**Six-axis collaborative robot arm on its own stand**

**Who needs it**
- Small workshops and technical colleges, ordering from our catalogue, to tend machines and move parts beside people.
- We expect to sell 300 a year.

**What it must do**
- Carry 5 kg at 843 mm, measured level from shoulder axis to tool axis, and hold it there without pause.
- Turn every joint at 120°/s or more.
- Turn ±300° at every joint except the elbow, which needs ±140°.
- Repeat a position within ±0.05 mm.

**Size and mass**
- Arm no more than 27 kg, for a two-person lift; with stand, no more than 55 kg.
- Shoulder axis 350 to 450 mm above a concrete floor, to serve low conveyors; foot no wider than 350 mm.

**What it connects to**
- Grippers: ISO 9409-1-50-4-M6 face, with an eight-pole M8 socket for 24 V and signals.
- Our control cabinet: one M23 plug with CAN and three 48 V supplies, 300 W on average. A stop cuts the motor and safety supplies; the control supply stays on.

**Safety and surroundings**
- ISO 10218-1 and ISO/TS 15066.
- The arm holds its load when power fails. A trapped person can be freed without mains power.
- No cables outside the arm.
- Indoors, in workshop dust, wiped with a damp cloth.
- A joint's electronics can be changed with the arm on its stand.

**How we make things**
- We turn, mill, cut sheet, weld, paint and assemble. Regular suppliers cast, forge, extrude, mould plastics and rubber, print parts, lay up composites, plate, heat-treat and populate circuit boards.

The designer's answer:

**What full reach asks of the shoulder**

The rated case is the arm held level with 5 kg at 843 mm. The payload alone gives 5 × 9.81 × 0.843 = 41 N m. I estimate 8.2 kg for the upper arm with its two joints, 3.9 kg for the forearm, 2.1 kg for each of two wrist bodies and 0.8 kg for the tool end. At their distances these add 15, 22, 15, 17 and 7 N m, so the shoulder holds about 117 N m. The same sum gives about 52 N m at the elbow. The first wrist joint needs about 11 N m when the tool face, taken as the payload's centre, is turned to its longest lever, √(128² + 98²) = 161 mm.

I use three large joints and three small ones. Six large joints would mean fewer different parts, but each adds about 2.3 kg in the wrist. At 715, 715 and 843 mm that is another 51 N m, or 168 N m at the shoulder, more than the large motor can hold. Six small joints fail at once, since they hold only 36 N m.

For the layout I compare a forearm in line with the upper arm with one set aside. In line, the elbow cannot fold past the upper arm. I set the upper arm 149 mm beside the base axis and bring the forearm 140 mm back, so the two pass each other. The axes are 370 and 345 mm apart, and the last 128 mm offset completes 843 mm.

**One stack with a hole through it**

Backlash decides the gear. A planetary gear with 3 arcminutes of play moves the tool 0.00087 × 843 = 0.7 mm, against ±0.05 mm allowed. I choose strain wave gears, size 25 at 120:1 and size 17 at 100:1. The output encoder's 20 bits resolve about 0.005 mm at full reach.

Each joint stacks an output flange, crossed roller bearing, gear, frameless motor, brake, two encoders and drive board. A steel cable tube with a 19 or 12 mm bore runs through the middle. The leads, 4 and 3 mm thick, twist inside it, held by ties on the board and a rubber grip in the output flange. An outside cable would have to wrap round each joint through its full turns, and the brief forbids it.

| Axis | Needed at rest | Motor holds | Peak allowed |
|---|---|---|---|
| J1, upright | no weight | 144 N m | 200 N m |
| J2 shoulder | 117 N m | 144 N m | 200 N m |
| J3 elbow | 52 N m | 144 N m | 200 N m |
| J4 | 11 N m | 36 N m | 55 N m |
| J5 | about 5 N m | 36 N m | 55 N m |
| J6 | off-centre loads only | 36 N m | 55 N m |

The large motor gives 1.85 × 120 × 0.7 = 155 N m, of which I leave 144 after seal drag. J1 turns about 9 kg m² at full reach, so 200 N m accelerates it at about 22 rad/s², rotor ignored. Both motors run at 3,000 rpm at full speed: 150°/s on large joints, 180°/s on small ones. They then make 38 V, which leaves 10 V of the supply. The brakes, working before the gear, hold 1.5 × 120 = 180 N m and 0.4 × 100 = 40 N m.

Inside, output flanges are turned from 7075, motor parts from 6061, and shafts and cable tubes from 42CrMo4, because seals run on them. Eight M5 screws at 10 kN each hold the large output flange by friction: 8 × 10,000 × 0.15 × 0.027 = 324 N m.

**Sockets that must not slip**

Face bolts between bodies would need their 7 mm heads outside the 120 mm barrel, a rim of about 134 mm at every large seam. Instead each male end enters a socket and takes radial countersunk screws, hidden by a sprung stainless band. The sockets are 100 mm with twelve M4 and 80 mm with sixteen M3.

This asks for a close fit. With H7 sockets and spigots from 99.978 to 100.000 mm, the large play is at most 0.057 mm. The screws first pull the lip onto the spigot, and only their remaining preload resists twist. I estimate 280 N m for a large ring at the widest play. A small one would hold 57 N m with eight screws, which barely clears the 55 N m peak, so it has sixteen: 2 × 57 = 114 N m.

**Hollow bodies from sand**

Housings, links, elbow and base are sand-cast in A356 over cores, then machined where they fit. Die casting gives thinner, smoother walls, but a large housing is 110 mm wide inside its port behind an 86 mm throat, and a solid slide cannot be drawn out of that. The links have the same trouble at both ends. A sand core is simply broken out.

The upper arm narrows to 85 mm outside and 75.8 mm inside. At the shoulder's 200 N m peak the bending stress there is 200,000 / 22,200 = 9 MPa, so the waist costs little strength and saves mass. Caps are injection-moulded in PC-ABS, come off with three screws and sit on a foam gasket. A rubber V-ring closes each moving seam.

The stand is welded from S235: a 300 mm foot, a 210 × 8 mm tube and a 25 mm top, with a 12 mm adapter plate on it. Standing free, 52 kg on a 150 mm radius resists only 52 × 9.81 × 0.15 = 77 N m, less than the arm's 117. So the foot takes four M12 anchors.

**Stopping, freeing and wiring**

The motor supply feeds only the motor bridges. The safety supply feeds brake coils and gate drivers, so a stop closes the brakes whatever the controllers do. The control supply keeps encoders counting and a gripper closed. To free someone, a battery in the cabinet feeds the safety supply; with a joint's cap off, a button on its board opens that brake while held. Contact is sensed from motor current and from the difference between the two encoders.

One drive board design serves all six joints, with a board in each. A power pair and a bus lead run from board to board, and only the bus lead goes on to the tool board.

**Building and reaching it again**

The gear goes into the housing from the front. The motor is closed as a unit on the bench, then lowered in from the cap side. Carrier, encoder reader and drive board follow, and each joint can run before the arm is joined. I then join from base to tool, threading the leads and springing on the band at each seam, and fit gaskets and caps last. For service, three cap screws and three board screws give access to the electronics.

**Against the brief**

One change asked for below, to the brake release, is still missing from the model that follows; it must be in before the arm is released.

- Payload and reach: met by calculation, 5 kg at 843 mm; J2's motor holds 144 N m and its gear may average 140, against 117.
- Speed: met by motor speed and voltage, 150°/s at the slowest joints.
- Turning: missed at J2. The joint itself can turn ±360°, but the upper arm, 149 mm beside the base axis, meets the 273 mm stand top before it points straight down. A smaller top is no cure: the forearm, 149 − 140 = 9 mm from the base axis, would meet the column. Question to the buyer: may the stand limit J2's swing? Met at the others: ±360°, and ±160° at the elbow, in poses that keep the arm clear of itself. The controller sets these limits.
- Repeatability: to be tested.
- Mass: estimated at 23 kg for the arm and 47 kg with stand; to be weighed.
- Shoulder height and foot: met, 250 + 12 + 140 = 402 mm, and 300 mm.
- Tool face, M8 socket, M23 inlet and the three supplies: met, with four M6 on a 50 mm circle, eight poles at the tool, and six at the inlet for the supplies, their return and the CAN pair. The 300 W average is to be tested.
- Load held without power: met by brake rating, 180 N m against 117 and 40 against 11.
- Freeing a person: missed. The brakes open without mains power, but a cap must come off first. That is too slow for someone pinned, and opening J2's brake lets the arm fall: before release, the brakes must open from the cabinet, caps on, without the arm coming down on anyone. Still to be worked out are the circuit that opens each brake from there on battery power, and what carries or slows the arm while J2, J3 or J4 is open; then it needs a trial with full payload.
- ISO 10218-1 and ISO/TS 15066: to be tested, contact forces above all. At 120°/s and full reach the tool moves at 2.09 × 0.843 = 1.8 m/s, too fast for contact with a chest, so the controller must limit speed near people. The reliability of its safety functions is still to be calculated.
- Hidden cables: met. Their life, twisting a full turn each way in little more than 100 mm of a small joint, is to be tested.
- Dust and wiping: to be tested.
- Electronics changed in place: met; the two cable ties on a drive board are cut and renewed.
- 300 a year: the processes suit it; not costed. Shafts and cable tubes are ground after hardening, which the brief lists neither in-house nor at a supplier, so a grinding shop must be found.

Two weak spots remain. The large gear has its nominal life at 87 N m, so full payload at full reach all day shortens the shoulder's life, to about (87 / 117)³ = 41% at the same speed. This stays open until the buyer says how many hours are wanted; if the gear falls short of them, J2 needs a larger one. And with no plugs between joints, changing a whole joint means rethreading the leads. The socket rings' 280 and 114 N m at the widest fit are estimates, and both sizes still need a slip test.

design.py (build123d, millimetres) builds the pieces and their assembly, and ends with product, the parts list, where each made piece names the folder of its shop programs. Its other words: bodies: what moves as one, the first standing still; joins: how the copies of a body hold; joints: a tree, each at 0 in the pose drawn; couples: gears, screws, belts and cables; cables: drawn only; order: each copy with the way it comes from, and how far; show: about six seconds of the product at work; stands: false if it is held, hung or bolted down; mounted: what a wall, door or bench holds; yearly: how many are made in a year; spec: the ratings, loads, sizes and flows of such a product; drives: what moves each axis; tools: tool points with their payload; tolerances: datums, sizes and fits that matter, by piece. Part 1 of 3:

FILE: design.py
"""Six-axis collaborative arm, 5 kg at 843 mm, on its pedestal.

Three large and three small servo joints. A joint's own frame has z along its axis, the output toward -z,
the cap toward +z and the side port toward +x. Profiles are lists of (diameter, z[, chamfer]).
"""
import math
from collections import defaultdict
from functools import cache
from types import SimpleNamespace

from build123d import *


UPPER_ARM, FOREARM = 370, 345  # from axis to axis
BASE_TURN, SHOULDER_LEAN, ELBOW_BEND, WRIST_TILT, WRIST_TURN, TOOL_TURN = 36, 53, 84, -26, -5, 80
UPPER_ARM_WAIST = [(85, 0), (93, 40), (109, 80)]  # diameter, distance from the middle
FOREARM_WAIST = [(68, 0), (76, 35), (87, 70)]
LINK_WALL, SPIGOT_ROOT = 4, 6
ELBOW_SIDE, ELBOW_RISE, ELBOW_FULLNESS = 63, 65, 1.7  # its two faces from the corner; 2 would be an ellipse

# ---- Pedestal, adapter plate and base
PEDESTAL_H, FOOT_D, FOOT_T, ANCHOR_PCD, ANCHOR_HOLE = 250, 300, 10, 270, 13.5
COLUMN_D, COLUMN_WALL = 210, 8
TOP_D, TOP_T, TOP_ROUND = 273, 25, 8
PEDESTAL_BORE = 160
EDGE_BREAK = 0.5  # on the foot's cut edges that a hand meets
PLATE_D, PLATE_T, PLATE_ROUND, PLATE_PCD, PLATE_SCREWS, PLATE_TURN = 230, 12, 4, 190, 4, 6
PLATE_BORE = 60
BASE_D, BASE_RIM, BASE_MID, BASE_H = 148, 6, (130, 33), 63
BASE_PCD, BASE_BOLTS, BASE_POCKET, BASE_SEAT = 130, 6, 11, 19
BASE_BORE, BASE_ROOF = (116, 104), 54
BASE_PIN, BASE_PIN_ANGLES = 6, (60, 180)
INLET_Z, INLET_X, INLET_SEAT, INLET_THREAD = 29, 61, 28, (20, 1.5)  # M23 receptacle
LABEL_ANGLE, LABEL_Z, LABEL_T = 84, (-57, 0), 0.5

# ---- Tool end, ISO 9409-1-50-4-M6
TOOL_L, TOOL_ROUND, TOOL_BOSS, TOOL_BOSS_H = 26.5, 4, 63, 6.5
TOOL_PCD, TOOL_RECESS, TOOL_RECESS_H, TOOL_PIN, TOOL_THREAD_L = 50, 31.5, 6.5, 6, 9
TOOL_PORT_Y, TOOL_PORT_Z, TOOL_PORT_X, TOOL_PORT_SEAT, TOOL_PORT_THREAD = 8, -10, 41, 11, (8, 1)
TOOL_LEDGE, TOOL_FLOOR, TOOL_WELL, TOOL_BOARD_D, TOOL_BOARD_FLAT, TOOL_BOARD_PCD, TOOL_POSTS = -18, -20, 40, 66, 20, 58, 3

# ---- The two joint sizes: first what shows, then what the covers hide
LARGE = SimpleNamespace(
    name="Large", d=120, port_d=118, front=62, port=72, seam=38, top=75, cap_round=15, band=11, dust=4, lip_d=116,
    wall=4, socket=100, throat=86, throat_t=6, radial=(4, 16), radials=12, pin_r=46.5,
    flange_recess=(70, 6), flange_pcd=54, flange_screw=(5, 16), flange_pin=(5, 10), flange_pilot=42, link_bore=83,
    bearing_d=107, roller_d=70, cup_z=-47, gear_pcd=96, gear_screw=(5, 25), gear_pin=24, gear_bore=108,
    spline_d=85, spline_relief=77, ledge=(-41, -29), pitch_d=63, teeth_z=-28, ring_size=(81, 2),
    boss_d=44, boss_t=4, cup_pcd=33, cup_screw=(5, 16), cup_pin=(5, 16), tube_d=22, tube_bore=19,
    wave_web=4, wave_pcd=29, wave_screw=(3, 10), shaft_bore=23, rotor_seat=36, tail_d=29,
    front_bearing=(35, 47, 7), rear_bearing=(30, 42, 7), shaft_seal=(35, 42, 4), tube_seal=(22, 28, 4),
    stator=(85, 53), stack=22, motor_wall=3, motor_d=107, motor_pcd=99, motor_screw=(4, 30), motor_back=33, notch_r=37,
    brake=(62, 14), brake_pcd=54, brake_screw=(3, 16), brake_grip=10,
    carrier_z=30, carrier_foot=(80, 3), carrier_pcd=74, carrier_screw=(2.5, 8),
    gear_size=25, ratio=120, rated=139, peak=200, speed=150, motor="1.85 Nm rated, 5.2 Nm peak", holding=1.5, brake_watts=8, lead=4,
    grams=dict(outer=480, inner=340, spline=430, flex=75, wave=140, stator=375, rotor=140, brake=180, disc=20, front=27, rear=24, washer=0.7))
SMALL = SimpleNamespace(
    name="Small", d=95, port_d=93, front=54, port=63, seam=29, top=63, cap_round=11, band=8, dust=3, lip_d=91,
    wall=3.5, socket=80, throat=68, throat_t=5, radial=(3, 12), radials=16, pin_r=36.8,
    flange_recess=(52, 4), flange_pcd=42, flange_screw=(4, 12), flange_pin=(3, 10), flange_pilot=32, link_bore=66,
    bearing_d=80, roller_d=50, cup_z=-41, gear_pcd=71, gear_screw=(4, 20), gear_pin=20, gear_bore=84,
    spline_d=60, spline_relief=54, ledge=(-37, -27), pitch_d=43, teeth_z=-26, ring_size=(57, 1.5),
    boss_d=31, boss_t=3, cup_pcd=22.5, cup_screw=(3, 12), cup_pin=(3, 12), tube_d=14, tube_bore=12,
    wave_web=3, wave_pcd=20, wave_screw=(2.5, 8), shaft_bore=15, rotor_seat=24, tail_d=19,
    front_bearing=(25, 32, 4), rear_bearing=(20, 27, 4), shaft_seal=(25, 32, 4), tube_seal=(14, 20, 3),
    stator=(54, 33), stack=17, motor_wall=4, motor_d=78, motor_pcd=70, motor_screw=(3, 25), motor_back=25, notch_r=25,
    brake=(48, 10), brake_pcd=41, brake_screw=(2.5, 12), brake_grip=7.5,
    carrier_z=23, carrier_foot=(62, 13), carrier_pcd=56, carrier_screw=(2.5, 20),
    gear_size=17, ratio=100, rated=31, peak=55, speed=180, motor="0.58 Nm rated, 1.67 Nm peak", holding=0.4, brake_watts=5, lead=3,
    grams=dict(outer=240, inner=160, spline=150, flex=28, wave=50, stator=138, rotor=43, brake=85, disc=8, front=7, rear=6, washer=0.3))

# ---- Common to both sizes
SEAM_SLANT, CROTCH_ROUND, CAP_PANEL, CAP_PANEL_H = 24, 2.5, 54, 0.6
CAP_ANGLES, CAP_SCREW_INSET, CAP_WELL = (60, 180, 300), 7.5, 6.4
CAP_WALL, CAP_DRAFT, CAP_BOSS, CAP_PILOT, CAP_SCREW, CAP_GRIP = 2.5, 0.6, 9.6, 6.2, (3, 16), 9.5
LUG_W, LUG_DEPTH, LUG_SEAT, LUG_SUNK, LUG_THREAD_L, LUG_NOTCH = 10, 11, 6.5, 3, 7.5, 12  # the housing's lugs for the cap
GASKET_W, GASKET_T, GASKET_FITTED = 3.5, 3, 2
BAND_T, BAND_WRAP, SEAM_GAP, HEAD_SUNK = 0.8, 358, 0.5, 0.3
DUST_REBATE, DUST_LIP, DUST_LIP_SLANT, LIP_SQUEEZE, STRETCH = 2, (3.5, 0.8), 30, 0.45, 1.2  # the lip's length and thickness
LEAD_IN, SLIDE, CLOSE, TIGHT, BOND = 0.5, 0.03, 0.01, 0.01, 0.04  # chamfer; taken off or put on a shaft that slides, centres a gear or a link, is pressed, is bonded
SOCKET_FIT, SPIGOT_LIMITS = "H7", [-0.012, 0.01]  # so close that the radial screws clamp a socket's lip on its spigot
BEARING_BOND = 0.02  # put on the rear bearing's seat, for retaining compound
STOCK = 2  # on cast faces that are machined
GEAR_BACK, GEAR_PILOT, MOTOR_FACE, MOTOR_PILOT, MOTOR_EAR, FRONT_BEARING_Z = -17, 4, -13, 3, 5, -11.5
STACK_Z, END_TURNS, SLOTS, POLES, LEAD_NOTCH, LEAD_ANGLE = -4, 5, 18, 16, 8, -26
CLOSING_SCREW, CLOSING_GRIP, CLOSING_ANGLES = (3, 12), 7.5, (90, 270)  # they hold the motor shut on the bench
WAVE_WASHER_GAP, FLAT, BRAKE_PILOT, BRAKE_PLATE, BRAKE_DISC_T = 0.6, 0.5, 1, 1.5, 2
ENCODER_RING, RING_T, READER, READER_GAP, HUB_FLANGE_T, RING_HUB = (36, 44), 1.5, (34, 64), 0.6, 4.5, (4.5, 5.5)  # the hub's wall and height
SET_SCREW, TUBE_FLAT, TUBE_FLAT_L, TUBE_FLAT_ANGLE = (2.5, 4), 0.2, 4, 30
CARRIER_D, CARRIER_BORE, CARRIER_ANGLES, CARRIER_ENGAGED, CARRIER_SLOT_H = 67, 46, (30, 140, 250), 5, 11
GEAR_SCREWS, FLANGE_SCREWS, CUP_SCREWS, WAVE_SCREWS, MOTOR_SCREWS, BRAKE_SCREWS = 8, 8, 6, 4, 4, 3
PIN, PIN_L, PIN_PROUD, PIN_STOP = 3, 8, 3, 1  # the last: what is left unreamed behind a dowel, to keep it in
PIN_PLAY = 0.1  # put on a hole that slips over a dowel
SOCKET_PIN_DEPTH = PIN_PROUD + 0.5
FLANGE_PIN_PROUD, FLANGE_PIN_ANGLES = 4, (0, 135, 225)  # uneven, so that the flange goes on one way only
POST_PCD, POST_ANGLES, POST_FLATS, POST_THREAD_L, POST, TOOL_POST = 57, (90, 180, 270), 5.5, 5.5, (8, 6), (6, 5)  # length and stud
BOARD_D, BOARD_T, BOARD_BORE, BOARD_FLAT, BOARD_SCREW = 82, 1.6, 22, 27, (3, 5)
LEAD_SIZES, TUBE_LANES, GRIP_WALL, GRIP_SQUEEZE = (4, 3), ((2.1, -20), (2, 180)), 1.5, 0.3  # power pair and bus lead; radius and angle of each

# Plugs with their sockets: length, width, height. Places: where the lead leaves, and the angle at which it does
PLUGS = {"Power plug": (21, 10.4, 5.2), "Motor plug": (21, 13.4, 5.2), "Bus plug": (6, 9.5, 4.3), "Two-pole plug": (6, 5.8, 4.3), "Sensor plug": (6, 4, 2.9), "Tool plug": (6, 13.3, 4.3)}
DRIVE_PLUGS = {"J1": ("Power plug", 25, 20, 0), "J2": ("Power plug", -11.2, 13.4, -50), "J3": ("Motor plug", 25, -20, 0), "J4": ("Bus plug", 25, 7, 0),
               "J5": ("Bus plug", -17.5, 0, 0), "J6": ("Two-pole plug", 25, -2, 0), "J8": ("Sensor plug", 25, -8.6, 0)}
TOOL_PLUGS = {"J2": DRIVE_PLUGS["J5"], "J3": ("Tool plug", 18, 8, 0), "J4": ("Two-pole plug", 18, -8, 0)}
PLUG_PINS, PLUG_PINS_BEHIND = {"Power plug": (2, 5, 1.9), "Motor plug": (3, 3.5, 1.9)}, 19  # count, pitch, hole
TIES = {"Power plug": ("Power lead tie", LEAD_SIZES[0]), "Bus plug": ("Thin lead tie", LEAD_SIZES[1])}  # piece, and the lead in it
TIE_AHEAD, TIE_SPAN, TIE_HOLE, TIE_STRAP = 3, 6, 3, (2.5, 1)  # from its plug; between its holes
DRIVE_TIED, TOOL_TIED = [DRIVE_PLUGS["J2"], DRIVE_PLUGS["J5"]], [TOOL_PLUGS["J2"]]  # the leads that twist
ENCODER_PLUG, ENCODER_PLUG_AT = (3.4, 6.6), (22, 17)

# Metric threads: pitch, clearance hole, cap head's diameter, key
METRIC = {2.5: (0.45, 2.9, 4.5, 2), 3: (0.5, 3.4, 5.5, 2.5), 4: (0.7, 4.5, 7, 3), 5: (0.8, 5.5, 8.5, 4), 6: (1, 6.6, 10, 5), 8: (1.25, 9, 13, 6)}
SUNK_HEAD = 2.24  # ISO 10642: the head's diameter over the thread's
DOWN = (Align.CENTER, Align.CENTER, Align.MAX)
UP = (Align.CENTER, Align.CENTER, Align.MIN)

for s in (LARGE, SMALL):  # sizes that follow from the others
    s.gap = s.band + s.dust - 1  # from a socket's floor to the shoulder of the link in it
    s.lip = s.gap - SEAM_GAP
    s.spigot = s.socket - CLOSE
    s.dust_seat = s.lip_d - 2 * DUST_REBATE
    s.radial_z = s.band / 2 + 0.3
    s.output = s.front + s.band + s.dust
    s.inner_ring_z = -s.front - 2
    s.lug_r = s.d / 2 - CAP_SCREW_INSET
    s.nose_z = s.teeth_z + s.wave_web
    s.stack_top = STACK_Z + s.stack
    s.motor_floor = s.stack_top + END_TURNS + 1
    s.brake_bore = s.tail_d + 7
    s.brake_top = s.motor_back + s.brake[1]
    s.carrier_pilot = s.brake[0] + 1
    s.carrier_grip = s.carrier_screw[1] - CARRIER_ENGAGED
    s.ring_z = s.brake_top + 0.5 + HUB_FLANGE_T  # the seat of the motor's encoder ring
    s.hub_screw_z = s.ring_z - HUB_FLANGE_T / 2
    s.shaft_end = s.ring_z - 0.5
    s.seal_z = s.shaft_end + 0.8
    s.reader_z = s.ring_z + RING_T + READER_GAP
    s.track_z = s.reader_z + BOARD_T + READER_GAP  # the face of the output's encoder ring
    s.tube_end = s.track_z + RING_HUB[1]
    s.board_z = s.reader_z + BOARD_T + POST[0]


# ======== Sketches and features that many pieces use

def polar(r, angle):
    return r * math.cos(math.radians(angle)), r * math.sin(math.radians(angle))


def circle_of(pcd, count, first=None):
    """Evenly spaced points; the first lies half a step from +x unless its angle is given."""
    return [polar(pcd / 2, (180 / count if first is None else first) + 360 * k / count) for k in range(count)]


def at_angles(pcd, angles):
    return [polar(pcd / 2, angle) for angle in angles]


def chamfered(profile):
    """A profile's points, with each marked corner cut off."""
    points = []
    for k, (d, z, *cut) in enumerate(profile):
        if not cut:
            points.append((d, z))
            continue
        for other in (profile[k - 1], profile[(k + 1) % len(profile)]):
            share = cut[0] / math.hypot((other[0] - d) / 2, other[1] - z)
            points.append((d + (other[0] - d) * share, z + (other[1] - z) * share))
    return points


def half_section(profile, plane=Plane.XZ):
    with BuildSketch(plane) as sketch:
        Polygon(*[(d / 2, z) for d, z in chamfered(profile)], align=None)
    return sketch.sketch


def ring_profile(bore, outside, z0, z1, cut=None):
    mark = (cut,) if cut else ()
    return [(bore, z0, *mark), (outside, z0, *mark), (outside, z1, *mark), (bore, z1, *mark)]


def tap_drill(m):
    return round(m - METRIC[m][0], 2)


def drill_depth(m, depth):
    return depth + 3 * METRIC[m][0]


@cache
def blind_hole(d, depth, thread=None):
    """A drilled hole down from z = 0, with its point; thread: (size, length)."""
    mouth = [(thread[0], 0), (thread[0], -thread[1]), (d, -thread[1])] if thread else [(d, 0)]
    with BuildPart() as hole:
        revolve(half_section([(0, 0), *mouth, (d, -depth), (0, -depth - d / 2 * math.tan(math.radians(20)))]), Axis.Z)
    return hole.part


def tapped_hole(m, depth):
    return blind_hole(tap_drill(m), drill_depth(m, depth), (m, depth))


def facing_down(z):
    return Plane((0, 0, z), x_dir=(1, 0, 0), z_dir=(0, 0, -1))


def radial_places(s, r):
    """The ring of radial screws in a socket's frame, each with z pointing outward."""
    return [Rot(0, 0, (k + 0.5) * 360 / s.radials) * Pos(r, 0, s.radial_z) * Rot(0, 90, 0) for k in range(s.radials)]


def sunk_d(m):
    """A countersink that lets the head lie just under a round face."""
    return SUNK_HEAD * m + 2 * HEAD_SUNK


def radial_thread(s):
    return s.radial[1] - (s.lip_d - s.socket) / 2 + 1.5


def socket_lip(s):
    """The band lies round it, and the dust ring in the rebate at its end."""
    return [(s.socket, 0), (s.lip_d, 0), (s.lip_d, s.band), (s.dust_seat, s.band), (s.dust_seat, s.lip, LEAD_IN), (s.socket, s.lip, LEAD_IN)]


def socket_holes(s):
    """Countersunk radial holes of a socket whose floor is z = 0, and the blind hole that keeps its dowel in."""
    m, clear = s.radial[0], METRIC[s.radial[0]][1]
    with BuildPart() as hole:
        revolve(half_section([(0, 0.5), (sunk_d(m) + 1, 0.5), (clear, (clear - sunk_d(m)) / 2), (clear, (s.socket - s.lip_d) / 2 - 0.5), (0, (s.socket - s.lip_d) / 2 - 0.5)]), Axis.Z)
    with BuildPart() as holes:
        with Locations(*radial_places(s, s.lip_d / 2)):
            add(hole.part)
        with Locations((s.pin_r, 0, 0)):
            add(blind_hole(PIN + PIN_PLAY, SOCKET_PIN_DEPTH))
    return holes.part


def pin_hole(d, depth):
    """Reamed to its depth, drilled a little further."""
    return blind_hole(d - 0.2, depth + PIN_STOP, (d, depth))


def port_place(s):
    return Pos(s.port, 0, 0) * Rot(0, 90, 0)


def seam_plane(s, lift=0):
    slant = math.radians(SEAM_SLANT)
    return Plane((0, 0, s.seam), x_dir=(math.cos(slant), 0, math.sin(slant)), z_dir=(-math.sin(slant), 0, math.cos(slant))).offset(lift)


ALONG_PORT = Plane((0, 0, 0), x_dir=(0, 0, 1), z_dir=(0, 1, 0))  # a half section in this plane turns about x


# ======== Housings, caps and rings

def housing_skin(s, beyond=0):
    """Barrel and side port, blended; the barrel always runs past its end faces, the port by beyond."""
    with BuildPart() as skin:
        Cylinder(s.d / 2, 2 * s.top + 20, rotation=(0, 0, 180))
        with BuildSketch(Plane.YZ):
            with Locations(Rot(0, 0, 90)):
                Circle(s.port_d / 2)
        extrude(amount=s.port + beyond)
        fillet([e for e in skin.edges() if e.geom_type not in (GeomType.LINE, GeomType.CIRCLE)], CROTCH_ROUND)
    return skin.part


def socket_core(s, floor, stock, prints):
    """The hollow from a socket's throat outward; as cast it steps out behind the floor, to leave only stock in the lip."""
    throat, bore, end = s.throat - 2 * stock, s.socket - 2 * stock, floor + s.gap + prints
    return [(throat, floor + stock), (bore, floor + stock + 0.5), (bore, end), (0, end)] if stock else [(throat, end), (0, end)]


def housing_room(s, stock=0, prints=0):
    """What the core leaves hollow: the barrel with its ledge, and the port behind its throat."""
    bore, ledge_back = s.d - 2 * s.wall, s.ledge[1] + STOCK
    mouth, seat, throat = s.gear_bore - 2 * stock, s.spline_d - 2 * stock, s.throat - 2 * stock
    with BuildPart() as room:
        revolve(half_section([(0, 0), (s.port_d - 2 * s.wall, 0), (s.port_d - 2 * s.wall, s.port - s.throat_t, 2), (throat, s.port - s.throat_t), *socket_core(s, s.port, stock, prints)], ALONG_PORT), Axis.X)
        with Locations((0, 0, ledge_back)):
            Cylinder(s.d / 2, s.front, rotation=(0, 0, 180), align=DOWN, mode=Mode.SUBTRACT)
        revolve(half_section([(0, -s.front - prints), (mouth, -s.front - prints), (mouth, s.ledge[0] - stock), (seat, s.ledge[0] - stock), (seat, ledge_back),
                              (bore, ledge_back), (bore, s.top + prints), (0, s.top + prints)], Plane((0, 0, 0), x_dir=(-1, 0, 0), z_dir=(0, 1, 0))), Axis.Z)
    return room.part


def cap_seats(s):
    """The floor of each lug's counterbore, on which the cap is screwed down; x points outward."""
    return [Rot(0, 0, angle) * Pos(s.lug_r, 0, s.seam + polar(s.lug_r, angle)[0] * math.tan(math.radians(SEAM_SLANT)) - LUG_SUNK) for angle in CAP_ANGLES]


def ribs(s, width, start, draft=0, length=CAP_SCREW_INSET):
    """A round-nosed rib that rises over each of the cap's seats and runs outward, as a rule to the wall."""
    with BuildPart() as rib:
        with BuildSketch(Plane.XY.offset(start)):
            with Locations((length / 2, 0)):
                SlotCenterToCenter(length, width)
        extrude(amount=s.top - start, taper=-draft)
    with BuildPart() as three:
        with Locations(*cap_seats(s)):
            add(rib.part)
    return three.part


def lug_notches(s):
    """What lets a flange or board pass the lugs."""
    with BuildSketch() as sketch:
        with Locations(*[Rot(0, 0, angle) * Pos(s.lug_r + CAP_SCREW_INSET / 2, 0) for angle in CAP_ANGLES]):
            SlotCenterToCenter(CAP_SCREW_INSET, LUG_NOTCH)
    return sketch.sketch


def cap_lugs(s):
    with BuildPart() as lugs:
        add(ribs(s, LUG_W, -LUG_DEPTH))
        Cylinder(s.d / 2 - 1, 2 * s.top, mode=Mode.INTERSECT)
    return lugs.part


def housing(s):
    with BuildPart() as part:
        add(housing_skin(s))
        add(housing_room(s), mode=Mode.SUBTRACT)
        add(cap_lugs(s))
        split(bisect_by=seam_plane(s), keep=Keep.BOTTOM)
        split(bisect_by=Plane.XY.offset(-s.front), keep=Keep.TOP)
        revolve(half_section([(d, s.port + z, *cut) for d, z, *cut in socket_lip(s)], ALONG_PORT), Axis.X)
        # lead-ins for the gear, and the spot-faced seat of the motor flange
        revolve(half_section([(0, -s.front), (s.gear_bore + 2 * LEAD_IN, -s.front), (s.gear_bore - 2 * LEAD_IN, -s.front + 2 * LEAD_IN), (0, -s.front + 2 * LEAD_IN)]), Axis.Z, mode=Mode.SUBTRACT)
        revolve(half_section([(0, s.ledge[0]), (s.spline_d + 2 * LEAD_IN, s.ledge[0]), (s.spline_d - 2 * LEAD_IN, s.ledge[0] + 2 * LEAD_IN), (0, s.ledge[0] + 2 * LEAD_IN)]), Axis.Z, mode=Mode.SUBTRACT)
        with Locations((0, 0, s.ledge[1])):
            Cylinder(s.motor_d / 2 + 1, STOCK + 1, align=UP, mode=Mode.SUBTRACT)
            for pcd, count, screw in ((s.gear_pcd, GEAR_SCREWS, s.gear_screw), (s.motor_pcd, MOTOR_SCREWS, s.motor_screw)):
                with Locations(*circle_of(pcd, count)):
                    Hole(screw[0] / 2, s.ledge[1] - s.ledge[0])
            with Locations((s.gear_pcd / 2, 0)):
                Hole(PIN / 2, s.ledge[1] - s.ledge[0])
        with Locations(*cap_seats(s)):
            Cylinder(LUG_SEAT / 2, 2 * LUG_SUNK, align=UP, mode=Mode.SUBTRACT)
            add(tapped_hole(CAP_SCREW[0], LUG_THREAD_L), mode=Mode.SUBTRACT)
        with Locations(port_place(s)):
            add(socket_holes(s), mode=Mode.SUBTRACT)
    return part.part


def cap_body(s, inset=0):
    """The cap's outside, or with its wall as inset the room in it, run on below the seam."""
    lowest = s.seam - s.d / 2 * math.tan(math.radians(SEAM_SLANT))
    r = lambda z: s.d / 2 - inset - (z - lowest) * math.tan(math.radians(CAP_DRAFT))
    top, foot = s.top - inset, lowest - 5
    with BuildPart() as body:
        with BuildSketch(Plane.XZ) as half:
            Polygon((0, foot), (r(foot), foot), (r(top), top), (CAP_PANEL / 2 + CAP_PANEL_H, top), (CAP_PANEL / 2 - CAP_PANEL_H, top - CAP_PANEL_H), (0, top - CAP_PANEL_H), align=None)
            fillet(half.vertices().group_by(Axis.Y)[-1].sort_by(Axis.X)[-1], s.cap_round - inset)
        revolve(axis=Axis.Z)
    return body.part


def cap_bosses(s):
    """Each ends in a spigot that stands in its lug, so that a push on the cap goes straight into the housing."""
    with BuildPart() as bosses:
        add(ribs(s, CAP_BOSS, 0, CAP_DRAFT))
        add(cap_body(s, CAP_WALL / 2), mode=Mode.INTERSECT)
        split(bisect_by=seam_plane(s, GASKET_FITTED), keep=Keep.TOP)
        with Locations(*cap_seats(s)):
            add(turned([(0, 0), (CAP_PILOT, 0, 0.3), (CAP_PILOT + 0.15, CAP_GRIP - 2), (0, CAP_GRIP - 2)]))
    return bosses.part


def cap_wells(s):
    """The wells are drawn out toward the wall, to keep it even."""
    clear = METRIC[CAP_SCREW[0]][1]
    with BuildPart() as wells:
        add(ribs(s, CAP_WELL, CAP_GRIP, CAP_DRAFT, CAP_SCREW_INSET - CAP_WELL / 2 - CAP_WALL - 0.5))
        with Locations(*cap_seats(s)):
            Cone(clear / 2, clear / 2 + 0.1, CAP_GRIP, align=UP)
    return wells.part


def cap(s):
    with BuildPart() as part:
        add(cap_body(s))
        add(cap_body(s, CAP_WALL), mode=Mode.SUBTRACT)
        split(bisect_by=seam_plane(s, GASKET_FITTED), keep=Keep.TOP)
        add(cap_bosses(s))
        add(cap_wells(s), mode=Mode.SUBTRACT)
    return part.part


def gasket_radii(s):
    """Half axes of the outer and the inner ellipse."""
    return [(r / math.cos(math.radians(SEAM_SLANT)), r) for r in (s.d / 2 - 0.8, s.d / 2 - 0.8 - GASKET_W)]


def gasket(s):
    """Closed-cell EPDM foam, drawn free; the cap squeezes it by a third."""
    outer, inner = gasket_radii(s)
    with BuildPart() as part:
        with BuildSketch():
            Ellipse(*outer)
            Ellipse(*inner, mode=Mode.SUBTRACT)
        extrude(amount=GASKET_T)
    return part.part


def band(s, width):
    """A slit spring band that covers a socket's screws."""
    with BuildPart() as part:
        revolve(half_section(ring_profile(s.lip_d, s.lip_d + 2 * BAND_T, 0.1, width - 0.1)), Axis.Z, BAND_WRAP)
    return part.part


def dust_ring_profile(s):
    """A V-ring, drawn free. Stretched dry into its rebate, it lays its greased lip on the housing's face with about 5 N, which drags 0.05 Nm; the rebate holds it with 0.3 Nm."""
    (length, thick), bore, outside = DUST_LIP, s.dust_seat - STRETCH, s.d - 0.5 - STRETCH
    (out, up), tip_z = polar(1, DUST_LIP_SLANT), s.band + s.dust + LIP_SQUEEZE
    on_lip = lambda along, under: (bore + 2 * (along * out + under * up), tip_z - (length - along) * up - under * out)
    crotch = on_lip(1, thick)
    return [(bore, s.band), (outside, s.band, 0.3), (outside, crotch[1] - 0.3), crotch, on_lip(length, thick), on_lip(length, 0), on_lip(0, 0)]


def dust_ring(s):
    with BuildPart() as part:
        revolve(half_section(dust_ring_profile(s)), Axis.Z)
    return part.part


@cache
def make_rating_plate():
    with BuildPart() as part:
        revolve(half_section(ring_profile(LARGE.d, LARGE.d + 2 * LABEL_T, *LABEL_Z)), Axis.Z, LABEL_ANGLE)
    return part.part


# ======== Turned pieces inside a joint; each profile runs from the bore at the front, outward, and back to the bore

def output_flange_profile(s):
    recess, depth = s.flange_recess
    face, rim, pilot, bore = -s.output, s.spigot, s.flange_pilot - SLIDE, s.tube_bore + 2 * GRIP_WALL
    return [(bore, face + depth, LEAD_IN), (recess, face + depth), (recess, face, LEAD_IN), (rim, face, LEAD_IN), (rim, s.inner_ring_z, LEAD_IN),
            (pilot, s.inner_ring_z), (pilot, s.inner_ring_z + 3, LEAD_IN), (bore, s.inner_ring_z + 3, LEAD_IN)]


def output_flange(s):
    with BuildPart() as part:
        revolve(half_section(output_flange_profile(s)), Axis.Z)
        with Locations(Plane.XY.offset(s.inner_ring_z)):
            with Locations(*circle_of(s.flange_pcd, FLANGE_SCREWS)):
                Hole(METRIC[s.flange_screw[0]][1] / 2)
            with Locations(*at_angles(s.flange_pcd, FLANGE_PIN_ANGLES)):
                add(pin_hole(s.flange_pin[0] + PIN_PLAY, FLANGE_PIN_PROUD), mode=Mode.SUBTRACT)
        with Locations((0, 0, -s.output)):
            with Locations(*radial_places(s, s.socket / 2)):
                add(tapped_hole(s.radial[0], radial_thread(s)), mode=Mode.SUBTRACT)
        with Locations(facing_down(-s.output)):
            with Locations((s.pin_r, 0)):
                add(pin_hole(PIN, PIN_L - 3), mode=Mode.SUBTRACT)
    return part.part


def cable_tube_profile(s, stock=0):
    """stock: left on the long end, which is hardened under the seal and then ground."""
    nose, clamp, pilot, d = s.inner_ring_z + 8, s.cup_z + s.boss_t, s.tube_d - CLOSE, s.tube_d + 2 * stock
    return [(s.tube_bore, nose, LEAD_IN), (pilot, nose, 0.3), (pilot, clamp), (s.boss_d - 1, clamp, LEAD_IN), (s.boss_d - 1, clamp + s.boss_t, LEAD_IN), (d, clamp + s.boss_t),
            (d, s.tube_end, 0.3 + stock), (s.tube_bore, s.tube_end, 0.3)]


def tube_flat(s):
    """Where the set screw of the output's encoder ring bears; z points outward."""
    return Rot(0, 0, TUBE_FLAT_ANGLE) * Pos(s.tube_d / 2 - TUBE_FLAT, 0, s.tube_end - TUBE_FLAT_L / 2) * Rot(0, 90, 0)


def cable_tube(s):
    with BuildPart() as part:
        revolve(half_section(cable_tube_profile(s)), Axis.Z)
        with Locations(*circle_of(s.cup_pcd, CUP_SCREWS)):
            Hole(METRIC[s.cup_screw[0]][1] / 2)
        with Locations(facing_down(s.cup_z + s.boss_t)):
            with Locations(*circle_of(s.cup_pcd, CUP_SCREWS, 0)):
                add(pin_hole(s.cup_pin[0] + PIN_PLAY, s.boss_t - PIN_STOP), mode=Mode.SUBTRACT)
        with Locations(tube_flat(s)):
            Box(TUBE_FLAT_L, s.tube_d, 1, align=UP, mode=Mode.SUBTRACT)
    return part.part


def motor_flange_profile(s):
    """The front bearing slides into its H7 seat; the shoulder takes the wave generator's thrust toward the gear."""
    (_, seal, seal_w), (bore, seat, width) = s.shaft_seal, s.front_bearing
    inside, pilot, web = GEAR_BACK + 0.5, s.stator[0] - SLIDE, bore + (seat - bore) * 0.5
    boss, boss_top = seat + (6 if s is LARGE else 3), FRONT_BEARING_Z + width
    return [(web, inside + seal_w), (seal, inside + seal_w), (seal, inside, LEAD_IN), (s.spline_d, inside), (s.spline_d, s.ledge[1], 1), (s.motor_d, s.ledge[1], LEAD_IN),
            (s.motor_d, MOTOR_FACE, LEAD_IN), (pilot, MOTOR_FACE), (pilot, MOTOR_FACE + MOTOR_PILOT, LEAD_IN), (boss, MOTOR_FACE + MOTOR_PILOT), (boss, boss_top, 0.3),
            (seat, boss_top, 0.3), (seat, FRONT_BEARING_Z), (web, FRONT_BEARING_Z)]


def counterbore_d(m):
    return METRIC[m][2] + 0.5


def motor_flange(s):
    m = CLOSING_SCREW[0]
    with BuildPart() as part:
        revolve(half_section(motor_flange_profile(s)), Axis.Z)
        extrude(lug_notches(s), amount=s.front, both=True, mode=Mode.SUBTRACT)
        with Locations(facing_down(s.ledge[1])):
            with Locations(*circle_of(s.motor_pcd, MOTOR_SCREWS)):
                Hole(METRIC[s.motor_screw[0]][1] / 2)
            with Locations(*at_angles(s.motor_pcd, CLOSING_ANGLES)):
                CounterBoreHole(METRIC[m][1] / 2, counterbore_d(m) / 2, MOTOR_FACE - CLOSING_GRIP - s.ledge[1])
            with Locations((s.gear_pcd / 2, 0)):
                add(blind_hole(PIN + PIN_PLAY, PIN_PROUD + 1), mode=Mode.SUBTRACT)
    return part.part


def motor_cup_profile(s):
    """The rear bearing is bonded in, and takes the wave generator's thrust toward the cap. The back has a pilot for the encoder carrier and another for the brake."""
    (bore, bearing_d, width), stator = s.rear_bearing, s.stator[0]
    seat = bearing_d + BEARING_BOND
    outside, ear, seat_floor = stator + 2 * s.motor_wall, MOTOR_FACE + MOTOR_EAR, s.motor_floor + width + WAVE_WASHER_GAP
    boss, spigot, end = s.carrier_pilot - SLIDE, s.brake_bore - SLIDE, s.motor_back + BRAKE_PILOT
    return [(bore + 2, seat_floor), (seat, seat_floor), (seat, s.motor_floor, LEAD_IN), (stator - 3, s.motor_floor), (stator - 3, s.stack_top), (stator, s.stack_top), (stator, MOTOR_FACE, LEAD_IN),
            (s.motor_d, MOTOR_FACE, LEAD_IN), (s.motor_d, ear, LEAD_IN), (outside, ear), (outside, s.carrier_z, LEAD_IN), (boss, s.carrier_z), (boss, s.motor_back, 0.3),
            (spigot, s.motor_back), (spigot, end, 0.3), (bore + 2, end, 0.3)]


def motor_cup(s):
    with BuildPart() as part:
        revolve(half_section(motor_cup_profile(s)), Axis.Z)
        extrude(lug_notches(s), amount=s.front, both=True, mode=Mode.SUBTRACT)
        with Locations(*circle_of(s.motor_pcd, MOTOR_SCREWS)):
            Hole(METRIC[s.motor_screw[0]][1] / 2)
        with Locations(*at_angles(s.motor_pcd, CLOSING_ANGLES)):
            Hole(CLOSING_SCREW[0] / 2)
        with Locations(*circle_of(s.brake_pcd, BRAKE_SCREWS)):
            Hole(s.brake_screw[0] / 2)
        with Locations(Plane.XY.offset(s.carrier_z)):
            with Locations(*at_angles(s.carrier_pcd, CARRIER_ANGLES)):
                add(tapped_hole(s.carrier_screw[0], CARRIER_ENGAGED + 1), mode=Mode.SUBTRACT)
        with BuildSketch(Plane.XY.offset(s.stack_top + 1)):  # for the leads of winding and thermistor
            with Locations(polar(s.notch_r + LEAD_NOTCH, LEAD_ANGLE)):
                SlotCenterToCenter(LEAD_NOTCH, LEAD_NOTCH, rotation=LEAD_ANGLE)
        extrude(amount=s.motor_back, mode=Mode.SUBTRACT)
    return part.part


def inner_ring_d(bearing):
    return bearing[0] + 0.32 * (bearing[1] - bearing[0])


def motor_shaft_profile(s, stock=0):
    """stock: left on the nose, whose seal track is hardened, and on both bearing seats; all three are then ground."""
    (front, _, front_w), (rear, _, rear_w) = s.front_bearing, s.rear_bearing
    collar, shoulder = math.floor(inner_ring_d(s.front_bearing)), math.floor(inner_ring_d(s.rear_bearing))
    nose, front, rear = front - CLOSE + 2 * stock, front + TIGHT + 2 * stock, rear + TIGHT + 2 * stock
    seat, tail = s.rotor_seat - BOND, s.tail_d - SLIDE
    return [(s.shaft_bore, s.nose_z, 0.3), (nose, s.nose_z, LEAD_IN + stock), (nose, FRONT_BEARING_Z - 1), (front, FRONT_BEARING_Z - 0.5), (front, FRONT_BEARING_Z + front_w),
            (collar, FRONT_BEARING_Z + front_w), (collar, STACK_Z + 0.5), (seat, STACK_Z + 0.5), (seat, s.stack_top + 1.5, LEAD_IN), (shoulder, s.stack_top + 1.5), (shoulder, s.motor_floor),
            (rear, s.motor_floor), (rear, s.motor_floor + rear_w + 0.2), (tail, s.motor_floor + rear_w + 1.2), (tail, s.shaft_end, 0.3), (s.shaft_bore, s.shaft_end, 0.3)]


def wave_thread(s):
    return s.wave_screw[1] - s.wave_web + 1


def motor_shaft(s):
    with BuildPart() as part:
        revolve(half_section(motor_shaft_profile(s)), Axis.Z)
        with Locations(facing_down(s.nose_z)):
            with Locations(*circle_of(s.wave_pcd, WAVE_SCREWS)):
                add(tapped_hole(s.wave_screw[0], wave_thread(s)), mode=Mode.SUBTRACT)
        # two flats drive the brake disc and the encoder hub
        with Locations(*[(0, side * (s.tail_d / 2 - FLAT + 1), s.motor_back) for side in (1, -1)]):
            Box(s.tail_d, 2, s.shaft_end - s.motor_back, align=UP, mode=Mode.SUBTRACT)
    return part.part


def encoder_hub_profile(s):
    _, seal, seal_w = s.tube_seal
    foot, flange, neck, rib = s.motor_back + BRAKE_PLATE + BRAKE_DISC_T + 1.5, s.ring_z - HUB_FLANGE_T, s.brake_bore - 1, s.shaft_bore + 1
    pilot, pilot_top, collar, top = ENCODER_RING[0] - BOND, s.ring_z + RING_T - 0.3, seal + 4, s.seal_z + seal_w
    return [(rib, s.shaft_end), (s.tail_d, s.shaft_end), (s.tail_d, foot, LEAD_IN), (neck, foot, LEAD_IN), (neck, flange), (ENCODER_RING[1], flange, 0.3), (ENCODER_RING[1], s.ring_z),
            (pilot, s.ring_z), (pilot, pilot_top, 0.3), (collar, pilot_top), (collar, top, 0.3), (seal, top, LEAD_IN), (seal, s.seal_z), (rib, s.seal_z)]


def hub_flats(s):
    """Where the hub's two set screws bear on the shaft; z points outward."""
    return [Rot(0, 0, angle) * Pos(s.tail_d / 2 - FLAT, 0, s.hub_screw_z) * Rot(0, 90, 0) for angle in (90, 270)]


def encoder_hub(s):
    with BuildPart() as part:
        revolve(half_section(encoder_hub_profile(s)), Axis.Z)
        with Locations(*hub_flats(s)):
            Cylinder(SET_SCREW[0] / 2, ENCODER_RING[1] / 2, align=UP, mode=Mode.SUBTRACT)
    return part.part


def encoder_carrier_profile(s):
    """A stiff cup over the brake: centred on the motor, it centres the reader and sets its gap. Nothing of the cap touches it."""
    (foot, foot_h), top, roof = s.carrier_foot, s.reader_z + BOARD_T, s.brake_top + 1
    step = (LEAD_IN,) if foot > CARRIER_D else ()
    return [(s.carrier_pilot, s.carrier_z, 0.3), (foot, s.carrier_z, LEAD_IN), (foot, s.carrier_z + foot_h, *step), (CARRIER_D, s.carrier_z + foot_h, *(() if step else (LEAD_IN,))), (CARRIER_D, top, 0.3),
            (READER[1], top, 0.3), (READER[1], s.reader_z), (CARRIER_BORE, s.reader_z, 0.3), (CARRIER_BORE, roof, LEAD_IN), (s.carrier_pilot, roof)]


def encoder_carrier(s):
    m = s.carrier_screw[0]
    with BuildPart() as part:
        revolve(half_section(encoder_carrier_profile(s)), Axis.Z)
        with Locations(Plane.XY.offset(s.reader_z)):
            with Locations(*at_angles(s.carrier_pcd, CARRIER_ANGLES)):
                CounterBoreHole(METRIC[m][1] / 2, counterbore_d(m) / 2, s.reader_z - s.carrier_z - s.carrier_grip)
            with Locations(*at_angles(POST_PCD, POST_ANGLES)):
                add(tapped_hole(3, POST_THREAD_L), mode=Mode.SUBTRACT)
        with Locations((0, 0, s.carrier_z)):  # for the brake's lead
            Box(s.d / 2, LEAD_NOTCH, CARRIER_SLOT_H, align=(Align.MIN, Align.CENTER, Align.MIN), mode=Mode.SUBTRACT)
    return part.part


# ======== Bought parts of a joint
# Gear, output bearing, brake and encoder hubs are of catalogue classes; their hole patterns and bores are ordered to this drawing

def turned(profile):
    with BuildPart() as part:
        revolve(half_section(profile), Axis.Z)
    return part.part


def roller_race(s, play):
    """The vee in which the crossed rollers run."""
    middle = (s.cup_z - s.front) / 2
    return [(s.roller_d + play, middle - 3.5), (s.roller_d + 7 + play, middle), (s.roller_d + play, middle + 3.5)]


def gear_screw_z(s):
    return -s.front + 0.5 + s.gear_screw[0]


def bearing_outer(s):
    """Its ground spigot centres the circular spline on the rollers."""
    m, spigot = s.gear_screw[0], s.spline_relief - CLOSE
    with BuildPart() as part:
        revolve(half_section([(s.roller_d + 0.1, -s.front), (s.bearing_d, -s.front, LEAD_IN), (s.bearing_d, s.cup_z, LEAD_IN), (spigot, s.cup_z),
                              (spigot, s.cup_z + GEAR_PILOT, 0.3), (s.roller_d + 0.1, s.cup_z + GEAR_PILOT), *roller_race(s, 0.1)[::-1]]), Axis.Z)
        with Locations(facing_down(-s.front)):
            with Locations(*circle_of(s.gear_pcd, GEAR_SCREWS)):
                CounterBoreHole(METRIC[m][1] / 2, METRIC[m][2] / 2 + 0.3, gear_screw_z(s) + s.front)
        with Locations((s.gear_pcd / 2, 0, s.cup_z)):
            add(blind_hole(PIN + PIN_PLAY, PIN_PROUD + 1), mode=Mode.SUBTRACT)
    return part.part


def inner_ring_threads(s):
    """Size, length and frame of each tapped hole in the crossed roller bearing's inner ring."""
    flange_grip, cup_grip = s.output + s.inner_ring_z - s.flange_recess[1], 2 * s.boss_t
    return ([(s.flange_screw[0], s.flange_screw[1] - flange_grip + 1.5, Pos(*xy, s.inner_ring_z) * Rot(180, 0, 0)) for xy in circle_of(s.flange_pcd, FLANGE_SCREWS)]
            + [(s.cup_screw[0], s.cup_screw[1] - cup_grip + 1, Pos(*xy, s.cup_z)) for xy in circle_of(s.cup_pcd, CUP_SCREWS)])


def bearing_inner(s):
    with BuildPart() as part:
        revolve(half_section([(s.tube_d, s.inner_ring_z + 5), (s.flange_pilot, s.inner_ring_z + 5), (s.flange_pilot, s.inner_ring_z, LEAD_IN), (s.roller_d, s.inner_ring_z, LEAD_IN),
                              *roller_race(s, 0), (s.roller_d, s.cup_z, LEAD_IN), (s.tube_d, s.cup_z, LEAD_IN)]), Axis.Z)
        for m, length, place in inner_ring_threads(s):
            with Locations(place):
                Cylinder(m / 2, length, align=DOWN, mode=Mode.SUBTRACT)
        with Locations(Plane.XY.offset(s.cup_z)):
            with Locations(*circle_of(s.cup_pcd, CUP_SCREWS, 0)):
                Hole(s.cup_pin[0] / 2, s.cup_pin[1] - 2 * s.boss_t + PIN_STOP)
        with Locations(facing_down(s.inner_ring_z)):
            with Locations(*at_angles(s.flange_pcd, FLANGE_PIN_ANGLES)):
                Hole(s.flange_pin[0] / 2, s.flange_pin[1] - FLANGE_PIN_PROUD)
    return part.part


def o_ring_z(s):
    return (s.ledge[1] + GEAR_BACK) / 2 + 1


def circular_spline(s):
    d, cord, z = s.spline_d - CLOSE, s.ring_size[1], o_ring_z(s)
    groove = [(d, z - 0.7 * cord), (s.spline_d - 1.6 * cord, z - 0.7 * cord), (s.spline_d - 1.6 * cord, z + 0.7 * cord), (d, z + 0.7 * cord)]
    with BuildPart() as part:
        revolve(half_section([(s.spline_relief, s.cup_z, 0.3), (s.bearing_d, s.cup_z, LEAD_IN), (s.bearing_d, s.ledge[0], 1), (d, s.ledge[0]), *groove, (d, GEAR_BACK, LEAD_IN),
                              (s.pitch_d + 0.2, GEAR_BACK), (s.pitch_d + 0.2, s.teeth_z), (s.spline_relief, s.teeth_z)]), Axis.Z)
        with Locations(*circle_of(s.gear_pcd, GEAR_SCREWS)):
            Hole(METRIC[s.gear_screw[0]][1] / 2)
        with Locations((s.gear_pcd / 2, 0)):
            Hole((PIN + PIN_PLAY) / 2)
    return part.part


def flexspline(s):
    """Its boss takes screws and dowels in turn."""
    # it is drawn round, and its teeth, like the circular spline's, as a plain ring
    bore, floor = s.pitch_d - 2, s.cup_z + 1.5
    with BuildPart() as part:
        revolve(half_section([(s.tube_d, s.cup_z), (s.boss_d, s.cup_z), (s.boss_d, floor), (bore + 1, floor, 0.6), (bore + 1, s.teeth_z), (s.pitch_d, s.teeth_z), (s.pitch_d, GEAR_BACK),
                              (bore, GEAR_BACK), (bore, floor + 0.5, 0.4), (s.boss_d, floor + 0.5), (s.boss_d, s.cup_z + s.boss_t), (s.tube_d, s.cup_z + s.boss_t, LEAD_IN)]), Axis.Z)
        with Locations(*circle_of(s.cup_pcd, CUP_SCREWS)):
            Hole(METRIC[s.cup_screw[0]][1] / 2)
        with Locations(*circle_of(s.cup_pcd, CUP_SCREWS, 0)):
            Hole(s.cup_pin[0] / 2)
    return part.part


def wave_generator(s):
    """The cam with its thin ball bearing."""
    d, back, race = s.pitch_d - 2.1, GEAR_BACK - 0.5, s.pitch_d - 9
    with BuildPart() as part:
        revolve(half_section([(s.shaft_bore, s.teeth_z), (race, s.teeth_z), (race, s.teeth_z + 1), (d - 2, s.teeth_z + 1), (d - 2, s.teeth_z), (d, s.teeth_z, 0.3), (d, back, 0.3), (d - 2, back), (d - 2, back - 1),
                              (race, back - 1), (race, back), (s.front_bearing[0], back, LEAD_IN), (s.front_bearing[0], s.nose_z), (s.shaft_bore, s.nose_z)]), Axis.Z)
        with Locations(*circle_of(s.wave_pcd, WAVE_SCREWS)):
            Hole(METRIC[s.wave_screw[0]][1] / 2)
    return part.part


def stator(s):
    """The laminated stack, and the end turns of one coil on each tooth."""
    (outside, bore), start, end = s.stator, STACK_Z, s.stack_top
    low, high = start - END_TURNS, end + END_TURNS
    with BuildPart() as part:
        revolve(half_section([(bore + 4, low), (outside - 5, low, 1), (outside - 5, high, 1), (bore + 4, high)]), Axis.Z)
        with PolarLocations((outside + bore) / 4, SLOTS, 180 / SLOTS):
            with Locations((0, 0, (low + high) / 2)):
                Box((outside - bore) / 2, 1, high - low, mode=Mode.SUBTRACT)
        revolve(half_section([(bore, start), (outside - BOND, start), (outside - BOND, end, LEAD_IN), (bore, end)]), Axis.Z)
    return part.part


def rotor(s):
    """The steel sleeve with its magnets."""
    d, start, end = s.stator[1] - 1, STACK_Z + 0.5, s.stack_top + 0.5
    with BuildPart() as part:
        revolve(half_section([(s.rotor_seat, start, LEAD_IN), (d, start), (d, end), (s.rotor_seat, end, LEAD_IN)]), Axis.Z)
        with PolarLocations(d / 2, POLES, 180 / POLES):
            Box(4, 1, 2 * end + 2, mode=Mode.SUBTRACT)
    return part.part


def ball_race(size, play):
    # the row of balls is a rib of the inner ring
    d, rise, width = inner_ring_d(size) + play, 0.35 * (size[1] - size[0]), size[2]
    return [(d, 0.25 * width), (d + rise, 0.4 * width), (d + rise, 0.6 * width), (d, 0.75 * width)]


def ball_bearing_inner(size):
    bore, _, width = size
    return turned([(bore, 0, 0.3), (inner_ring_d(size), 0), *ball_race(size, 0), (inner_ring_d(size), width), (bore, width, 0.3)])


def ball_bearing_outer(size):
    _, outside, width = size
    return turned([(inner_ring_d(size) + 0.1, 0), (outside, 0, 0.3), (outside, width, 0.3), (inner_ring_d(size) + 0.1, width), *ball_race(size, 0.1)[::-1]])


def lip_seal(size):
    # as sold, its lip is smaller than the shaft and its rim larger than the bore; it is drawn as fitted
    bore, outside, width = size
    return turned([(bore, 0.6), (bore + 1.6, 0), (bore + 1.6, width - 1), (outside - 2, width - 1), (outside - 2, 0), (outside, 0, 0.3), (outside, width, 0.4), (bore + 0.6, width), (bore, 1.2)])


def cable_bush(s):
    """Keeps the leads off the steel where they bend into the cable tube."""
    # it is slit, to go in when the leads are through; the slit is left out
    bore, d, rim = s.tube_bore - 1, s.tube_bore + 0.08, s.tube_bore + 2
    return turned([(bore, -4), (d, -4, 0.3), (d, 0), (rim, 0), (rim, 1, 0.3), (bore, 1, 0.8)])


def cable_grip(s):
    """Holds both leads in the output flange, so that they twist only inside the cable tube."""
    # it is slit to each hole; the slits are left out
    floor, end, d = s.flange_recess[1] - s.output, s.inner_ring_z + 3, s.tube_bore + 2 * GRIP_WALL + GRIP_SQUEEZE
    with BuildPart() as part:
        revolve(half_section([(0, floor - GRIP_WALL), (d + 3, floor - GRIP_WALL, 0.3), (d + 3, floor), (d, floor), (d, end, LEAD_IN), (0, end)]), Axis.Z)
        for lead, lane in zip(LEAD_SIZES, TUBE_LANES):
            with Locations(polar(*lane)):
                Hole((lead - GRIP_SQUEEZE) / 2, s.output + GRIP_WALL)
    return part.part


def wave_washer(s):
    # its waves, 1.5 high when free, are drawn as a flat ring of the fitted height
    return turned(ring_profile(s.rear_bearing[1] - 4, s.rear_bearing[1] - 1, 0, WAVE_WASHER_GAP))


def o_ring(s):
    with BuildPart() as part:
        Torus((s.spline_d - 0.8 * s.ring_size[1]) / 2, s.ring_size[1] / 2)
    return part.part


def brake_disc_d(s):
    return s.brake_pcd - 6


def brake_body(s):
    """Coil, springs, armature and pressure plate, round the room of the friction disc."""
    (d, height), m = s.brake, s.brake_screw[0]
    bore, slot, armature = s.brake_bore, brake_disc_d(s) + 1, BRAKE_PLATE + BRAKE_DISC_T + 0.1
    with BuildPart() as part:
        revolve(half_section([(bore, 0), (d, 0, 0.3), (d, height, LEAD_IN), (bore, height, LEAD_IN), (bore, armature), (slot, armature), (slot, BRAKE_PLATE), (bore, BRAKE_PLATE)]), Axis.Z)
        with Locations(Plane.XY.offset(height)):
            with Locations(*circle_of(s.brake_pcd, BRAKE_SCREWS)):
                CounterBoreHole(METRIC[m][1] / 2, counterbore_d(m) / 2, height - s.brake_grip)
    return part.part


def brake_disc(s):
    with BuildPart() as part:
        with BuildSketch() as bore:
            Circle(s.tail_d / 2 + 0.02)
            Rectangle(2 * s.tail_d, s.tail_d - 2 * FLAT + 0.06, mode=Mode.INTERSECT)
        with BuildSketch(Plane.XY.offset(BRAKE_PLATE + 0.05)):
            Circle(brake_disc_d(s) / 2)
            add(bore.sketch, mode=Mode.SUBTRACT)
        extrude(part.pending_faces[-1], amount=BRAKE_DISC_T)
    return part.part


def output_ring(s):
    """Its track faces down on the reader; the disc over it runs 1 mm or more clear of the motor's hub and seal."""
    (inside, outside), bore, hub, z = ENCODER_RING, s.tube_d + CLOSE, s.tube_d + 2 * RING_HUB[0], s.track_z
    with BuildPart() as part:
        revolve(half_section([(bore, z + 1, 0.3), (inside, z + 1), (inside, z), (outside, z), (outside, z + 2, 0.3), (hub, z + 2), (hub, s.tube_end, 0.3), (bore, s.tube_end)]), Axis.Z)
        with Locations(tube_flat(s)):
            Cylinder(SET_SCREW[0] / 2, RING_HUB[0] + 1, align=UP, mode=Mode.SUBTRACT)
    return part.part

@cache
def make_motor_ring():
    return turned(ring_profile(*ENCODER_RING, 0, RING_T, 0.3))


@cache
def make_encoder_reader():
    with BuildPart() as part:
        with BuildSketch():
            Circle((READER[1] - SLIDE) / 2)
            Circle(READER[0] / 2, mode=Mode.SUBTRACT)
            with Locations(*at_angles(POST_PCD, POST_ANGLES)):
                Circle(1.6, mode=Mode.SUBTRACT)
        extrude(amount=BOARD_T)
    return part.part


@cache
def post(length, stud):
    """A steel hexagon standoff, with an M3 stud below and an M3 thread above."""
    with BuildPart() as part:
        with BuildSketch():
            RegularPolygon(POST_FLATS / 2, 6, major_radius=False)
        extrude(amount=length)
        Cylinder(1.5, stud, align=DOWN)
        with Locations((0, 0, length)):
            Cylinder(1.5, length - 1.5, align=DOWN, mode=Mode.SUBTRACT)
    return part.part


def plug_pins(name):
    count, pitch, _ = PLUG_PINS[name]
    return [(-PLUG_PINS_BEHIND, pitch * (k - (count - 1) / 2)) for k in range(count)]


@cache
def plug(name):
    """A socket on the board with its plug in it; the lead leaves at x = 0 toward +x."""
    # only the socket is soldered, and the plug pulls out of it; the two are one piece here
    length, width, height = PLUGS[name]
    with BuildPart() as part:
        Box(length, width, height, align=(Align.MAX, Align.CENTER, Align.MIN))
        chamfer(part.edges().filter_by(Axis.X).group_by(Axis.Z)[-1].sort_by(Axis.Y)[0], 1.2)  # its key
        with Locations((-0.25 * length, 0, height)):
            Box(0.4, width, 1, mode=Mode.SUBTRACT)
        if name in PLUG_PINS:
            with Locations(*plug_pins(name)):
                Cylinder(PLUG_PINS[name][2] / 2 - 0.15, BOARD_T + 1, align=DOWN)
    return part.part


@cache
def tie(plug_name):
    """A cable tie through two holes of a board, whose underside is z = 0, round the lead of that plug."""
    (width, thick), d = TIE_STRAP, TIES[plug_name][1]
    leg, axis = (TIE_SPAN - thick) / 2, BOARD_T + PLUGS[plug_name][2] / 2
    loop = [(-leg, 0), (leg, 0), (leg, axis), (d / 3, axis + d / 2), (-d / 3, axis + d / 2), (-leg, axis)]
    with BuildPart() as part:
        with BuildSketch(Plane.YZ):
            Polygon(*loop, align=None)
            offset(amount=thick)
            Polygon(*loop, align=None, mode=Mode.SUBTRACT)
        extrude(amount=width / 2, both=True)
        with Locations((0, leg + thick / 2, BOARD_T + 0.3)):
            Box(4.5, 3.5, 3.5, align=(Align.CENTER, Align.MIN, Align.MIN))  # its head
    return part.part


def tie_place(plug_place):
    _, x, y, angle = plug_place
    return Pos(x, y) * Rot(0, 0, angle) * Pos(TIE_AHEAD, 0)


def tie_holes(plug_places):
    return [tuple((tie_place(place) * Pos(0, side * TIE_SPAN / 2)).position)[:2] for place in plug_places for side in (1, -1)]


@cache
def make_encoder_plug():
    with BuildPart() as part:
        Box(*ENCODER_PLUG, POST[0], align=UP)
    return part.part


@cache
def screw(kind, m, length):
    _, _, head, key = METRIC[m]
    tip = [(0, -length), (m, -length, 0.12 * m)]
    if kind == "ISO4762":
        profile, top = [*tip, (m, 0), (head, 0), (head, m, 0.1 * m), (0, m)], m
    elif kind == "ISO10642":
        profile, top, key = [*tip, (m, (1 - SUNK_HEAD) * m / 2), (SUNK_HEAD * m, 0), (0, 0)], 0, round(1.25 * m) / 2
    elif kind == "ISO4026":
        profile, top, key = [*tip, (m, 0), (0, 0)], 0, round(0.5 * m + 0.01, 1)
    else:
        profile, top, key = [*tip, (m, 0), (1.9 * m, 0), (1.9 * m, 0.1 * m), (1.5 * m, 0.38 * m), (0.85 * m, 0.55 * m), (0, 0.55 * m)], 0.55 * m, round(1.25 * m) / 2
    with BuildPart() as part:
        revolve(half_section(profile), Axis.Z)
        with BuildSketch(Plane.XY.offset(top)):
            RegularPolygon(key / 2, 6, major_radius=False)
        extrude(amount=-(0.55 if kind in ("ISO4762", "ISO4026") else 0.4) * m, mode=Mode.SUBTRACT)
    return part.part


@cache
def dowel(d, length, over=0):
    return turned([(0, 0), (d + over, 0, 0.1 * d), (d + over, length, 0.1 * d), (0, length)])


# ======== Circuit boards

def flatted_disc(d, flat):
    with BuildSketch() as sketch:
        Circle(d / 2)
        with Locations((flat, 0)):
            Rectangle(d, d, align=(Align.MIN, Align.CENTER), mode=Mode.SUBTRACT)
    return sketch.sketch


def drive_board_outline():
    """The leads come up past its flat edge, and the small cap's bosses go down through its notches."""
    with BuildSketch() as sketch:
        add(flatted_disc(BOARD_D, BOARD_FLAT))
        add(lug_notches(SMALL), mode=Mode.SUBTRACT)
        Circle(BOARD_BORE / 2, mode=Mode.SUBTRACT)
    return sketch.sketch


def tool_board_outline():
    """Its flat edge leaves 14 mm behind socket and button for their terminals and leads."""
    return flatted_disc(TOOL_BOARD_D, TOOL_BOARD_FLAT)


@cache
def make_drive_board():
    with BuildPart() as part:
        with BuildSketch():
            add(drive_board_outline())
            with Locations(*at_angles(POST_PCD, POST_ANGLES)):
                Circle(1.6, mode=Mode.SUBTRACT)
            for piece, x, y, angle in DRIVE_PLUGS.values():
                if piece in PLUG_PINS:
                    with Locations(*[Pos(x, y) * Rot(0, 0, angle) * Pos(*pin) for pin in plug_pins(piece)]):
                        Circle(PLUG_PINS[piece][2] / 2, mode=Mode.SUBTRACT)
            with Locations(*tie_holes(DRIVE_TIED)):
                Circle(TIE_HOLE / 2, mode=Mode.SUBTRACT)
        extrude(amount=BOARD_T)
    return part.part


@cache
def make_tool_board():
    with BuildPart() as part:
        with BuildSketch():
            add(tool_board_outline())
            with Locations(*circle_of(TOOL_BOARD_PCD, TOOL_POSTS)):
                Circle(1.6, mode=Mode.SUBTRACT)
            with Locations(*tie_holes(TOOL_TIED)):
                Circle(TIE_HOLE / 2, mode=Mode.SUBTRACT)
        extrude(amount=BOARD_T)
    return part.part


# ======== Links, base and tool end

LINKS = {"Upper arm": (LARGE, UPPER_ARM - 2 * LARGE.port, UPPER_ARM_WAIST), "Forearm": (SMALL, FOREARM - ELBOW_RISE - SMALL.port, FOREARM_WAIST)}


def waist_points(name, inset=0, short=0):
    """Radius and z along a link's waisted part, from shoulder to shoulder."""
    s, length, waist = LINKS[name]
    half = [*waist, (s.lip_d + 2 * BAND_T, length / 2 - s.gap - short)]
    return [(d / 2 - inset, length / 2 + side * z) for side, rows in ((-1, half[:0:-1]), (1, half)) for d, z in rows]


def link_room(name, prints=0):
    s, length, _ = LINKS[name]
    inside = waist_points(name, LINK_WALL + 0.6, SPIGOT_ROOT + 4)
    inside[0], inside[-1] = (inside[1][0] + 1, inside[0][1]), (inside[-2][0] + 1, inside[-1][1])
    root = s.gap + SPIGOT_ROOT - 2
    with BuildPart() as room:
        with BuildSketch(Plane.XZ):
            with BuildLine():
                Spline(*inside)
                Polyline(inside[-1], (s.link_bore / 2, length - root), (s.link_bore / 2, length + prints), (0, length + prints), (0, -prints), (s.link_bore / 2, -prints), (s.link_bore / 2, root), inside[0])
            make_face()
        revolve(axis=Axis.Z)
    return room.part


def link_ends(name):
    return [Location(), Pos(0, 0, LINKS[name][1]) * Rot(180, 0, 0)]


def link(name):
    s, length, _ = LINKS[name]
    outside, r = waist_points(name), s.spigot / 2
    with BuildPart() as part:
        with BuildSketch(Plane.XZ):
            with BuildLine():
                Spline(*outside)
                Polyline(outside[-1], (r, length - s.gap), (r, length - LEAD_IN), (r - LEAD_IN, length), (0, length), (0, 0), (r - LEAD_IN, 0), (r, LEAD_IN), (r, s.gap), outside[0])
            make_face()
        revolve(axis=Axis.Z)
        add(link_room(name), mode=Mode.SUBTRACT)
        for end in link_ends(name):
            with Locations(end):
                with Locations(*radial_places(s, s.socket / 2)):
                    Cylinder(s.radial[0] / 2, (s.socket - s.link_bore) / 2 + 1, align=DOWN, mode=Mode.SUBTRACT)
                with Locations(Pos(s.pin_r, 0, 0) * Rot(180, 0, 0)):
                    add(blind_hole(PIN, PIN_L - 2), mode=Mode.SUBTRACT)
    return part.part


ELBOW_SOCKETS = [(LARGE, Pos(ELBOW_SIDE, 0, 0) * Rot(0, 90, 0)), (SMALL, Pos(0, 0, ELBOW_RISE))]


def elbow_body(inset=0):
    """A loft through circles that fan round the bend's inner corner."""
    big, little, sections = LARGE.port_d / 2 - inset, SMALL.port_d / 2 - inset, []
    for k in range(13):
        sin, cos = math.sin(math.radians(7.5 * k)), math.cos(math.radians(7.5 * k))
        full = (sin ** ELBOW_FULLNESS + abs(cos) ** ELBOW_FULLNESS) ** (-1 / ELBOW_FULLNESS) if k in range(1, 12) else 1
        inner = Vector(ELBOW_SIDE - (ELBOW_SIDE - little) * sin, 0, ELBOW_RISE - (ELBOW_RISE - big) * cos)
        outer = Vector(ELBOW_SIDE - (ELBOW_SIDE + little) * sin * full, 0, ELBOW_RISE - (ELBOW_RISE + big) * cos * full)
        across = (inner - outer).normalized()
        sections.append(Face(Wire.make_circle((inner - outer).length / 2, Plane((inner + outer) / 2, x_dir=across, z_dir=across.cross(Vector(0, 1, 0))))))
    with BuildPart() as body:
        loft(sections)
    return body.part
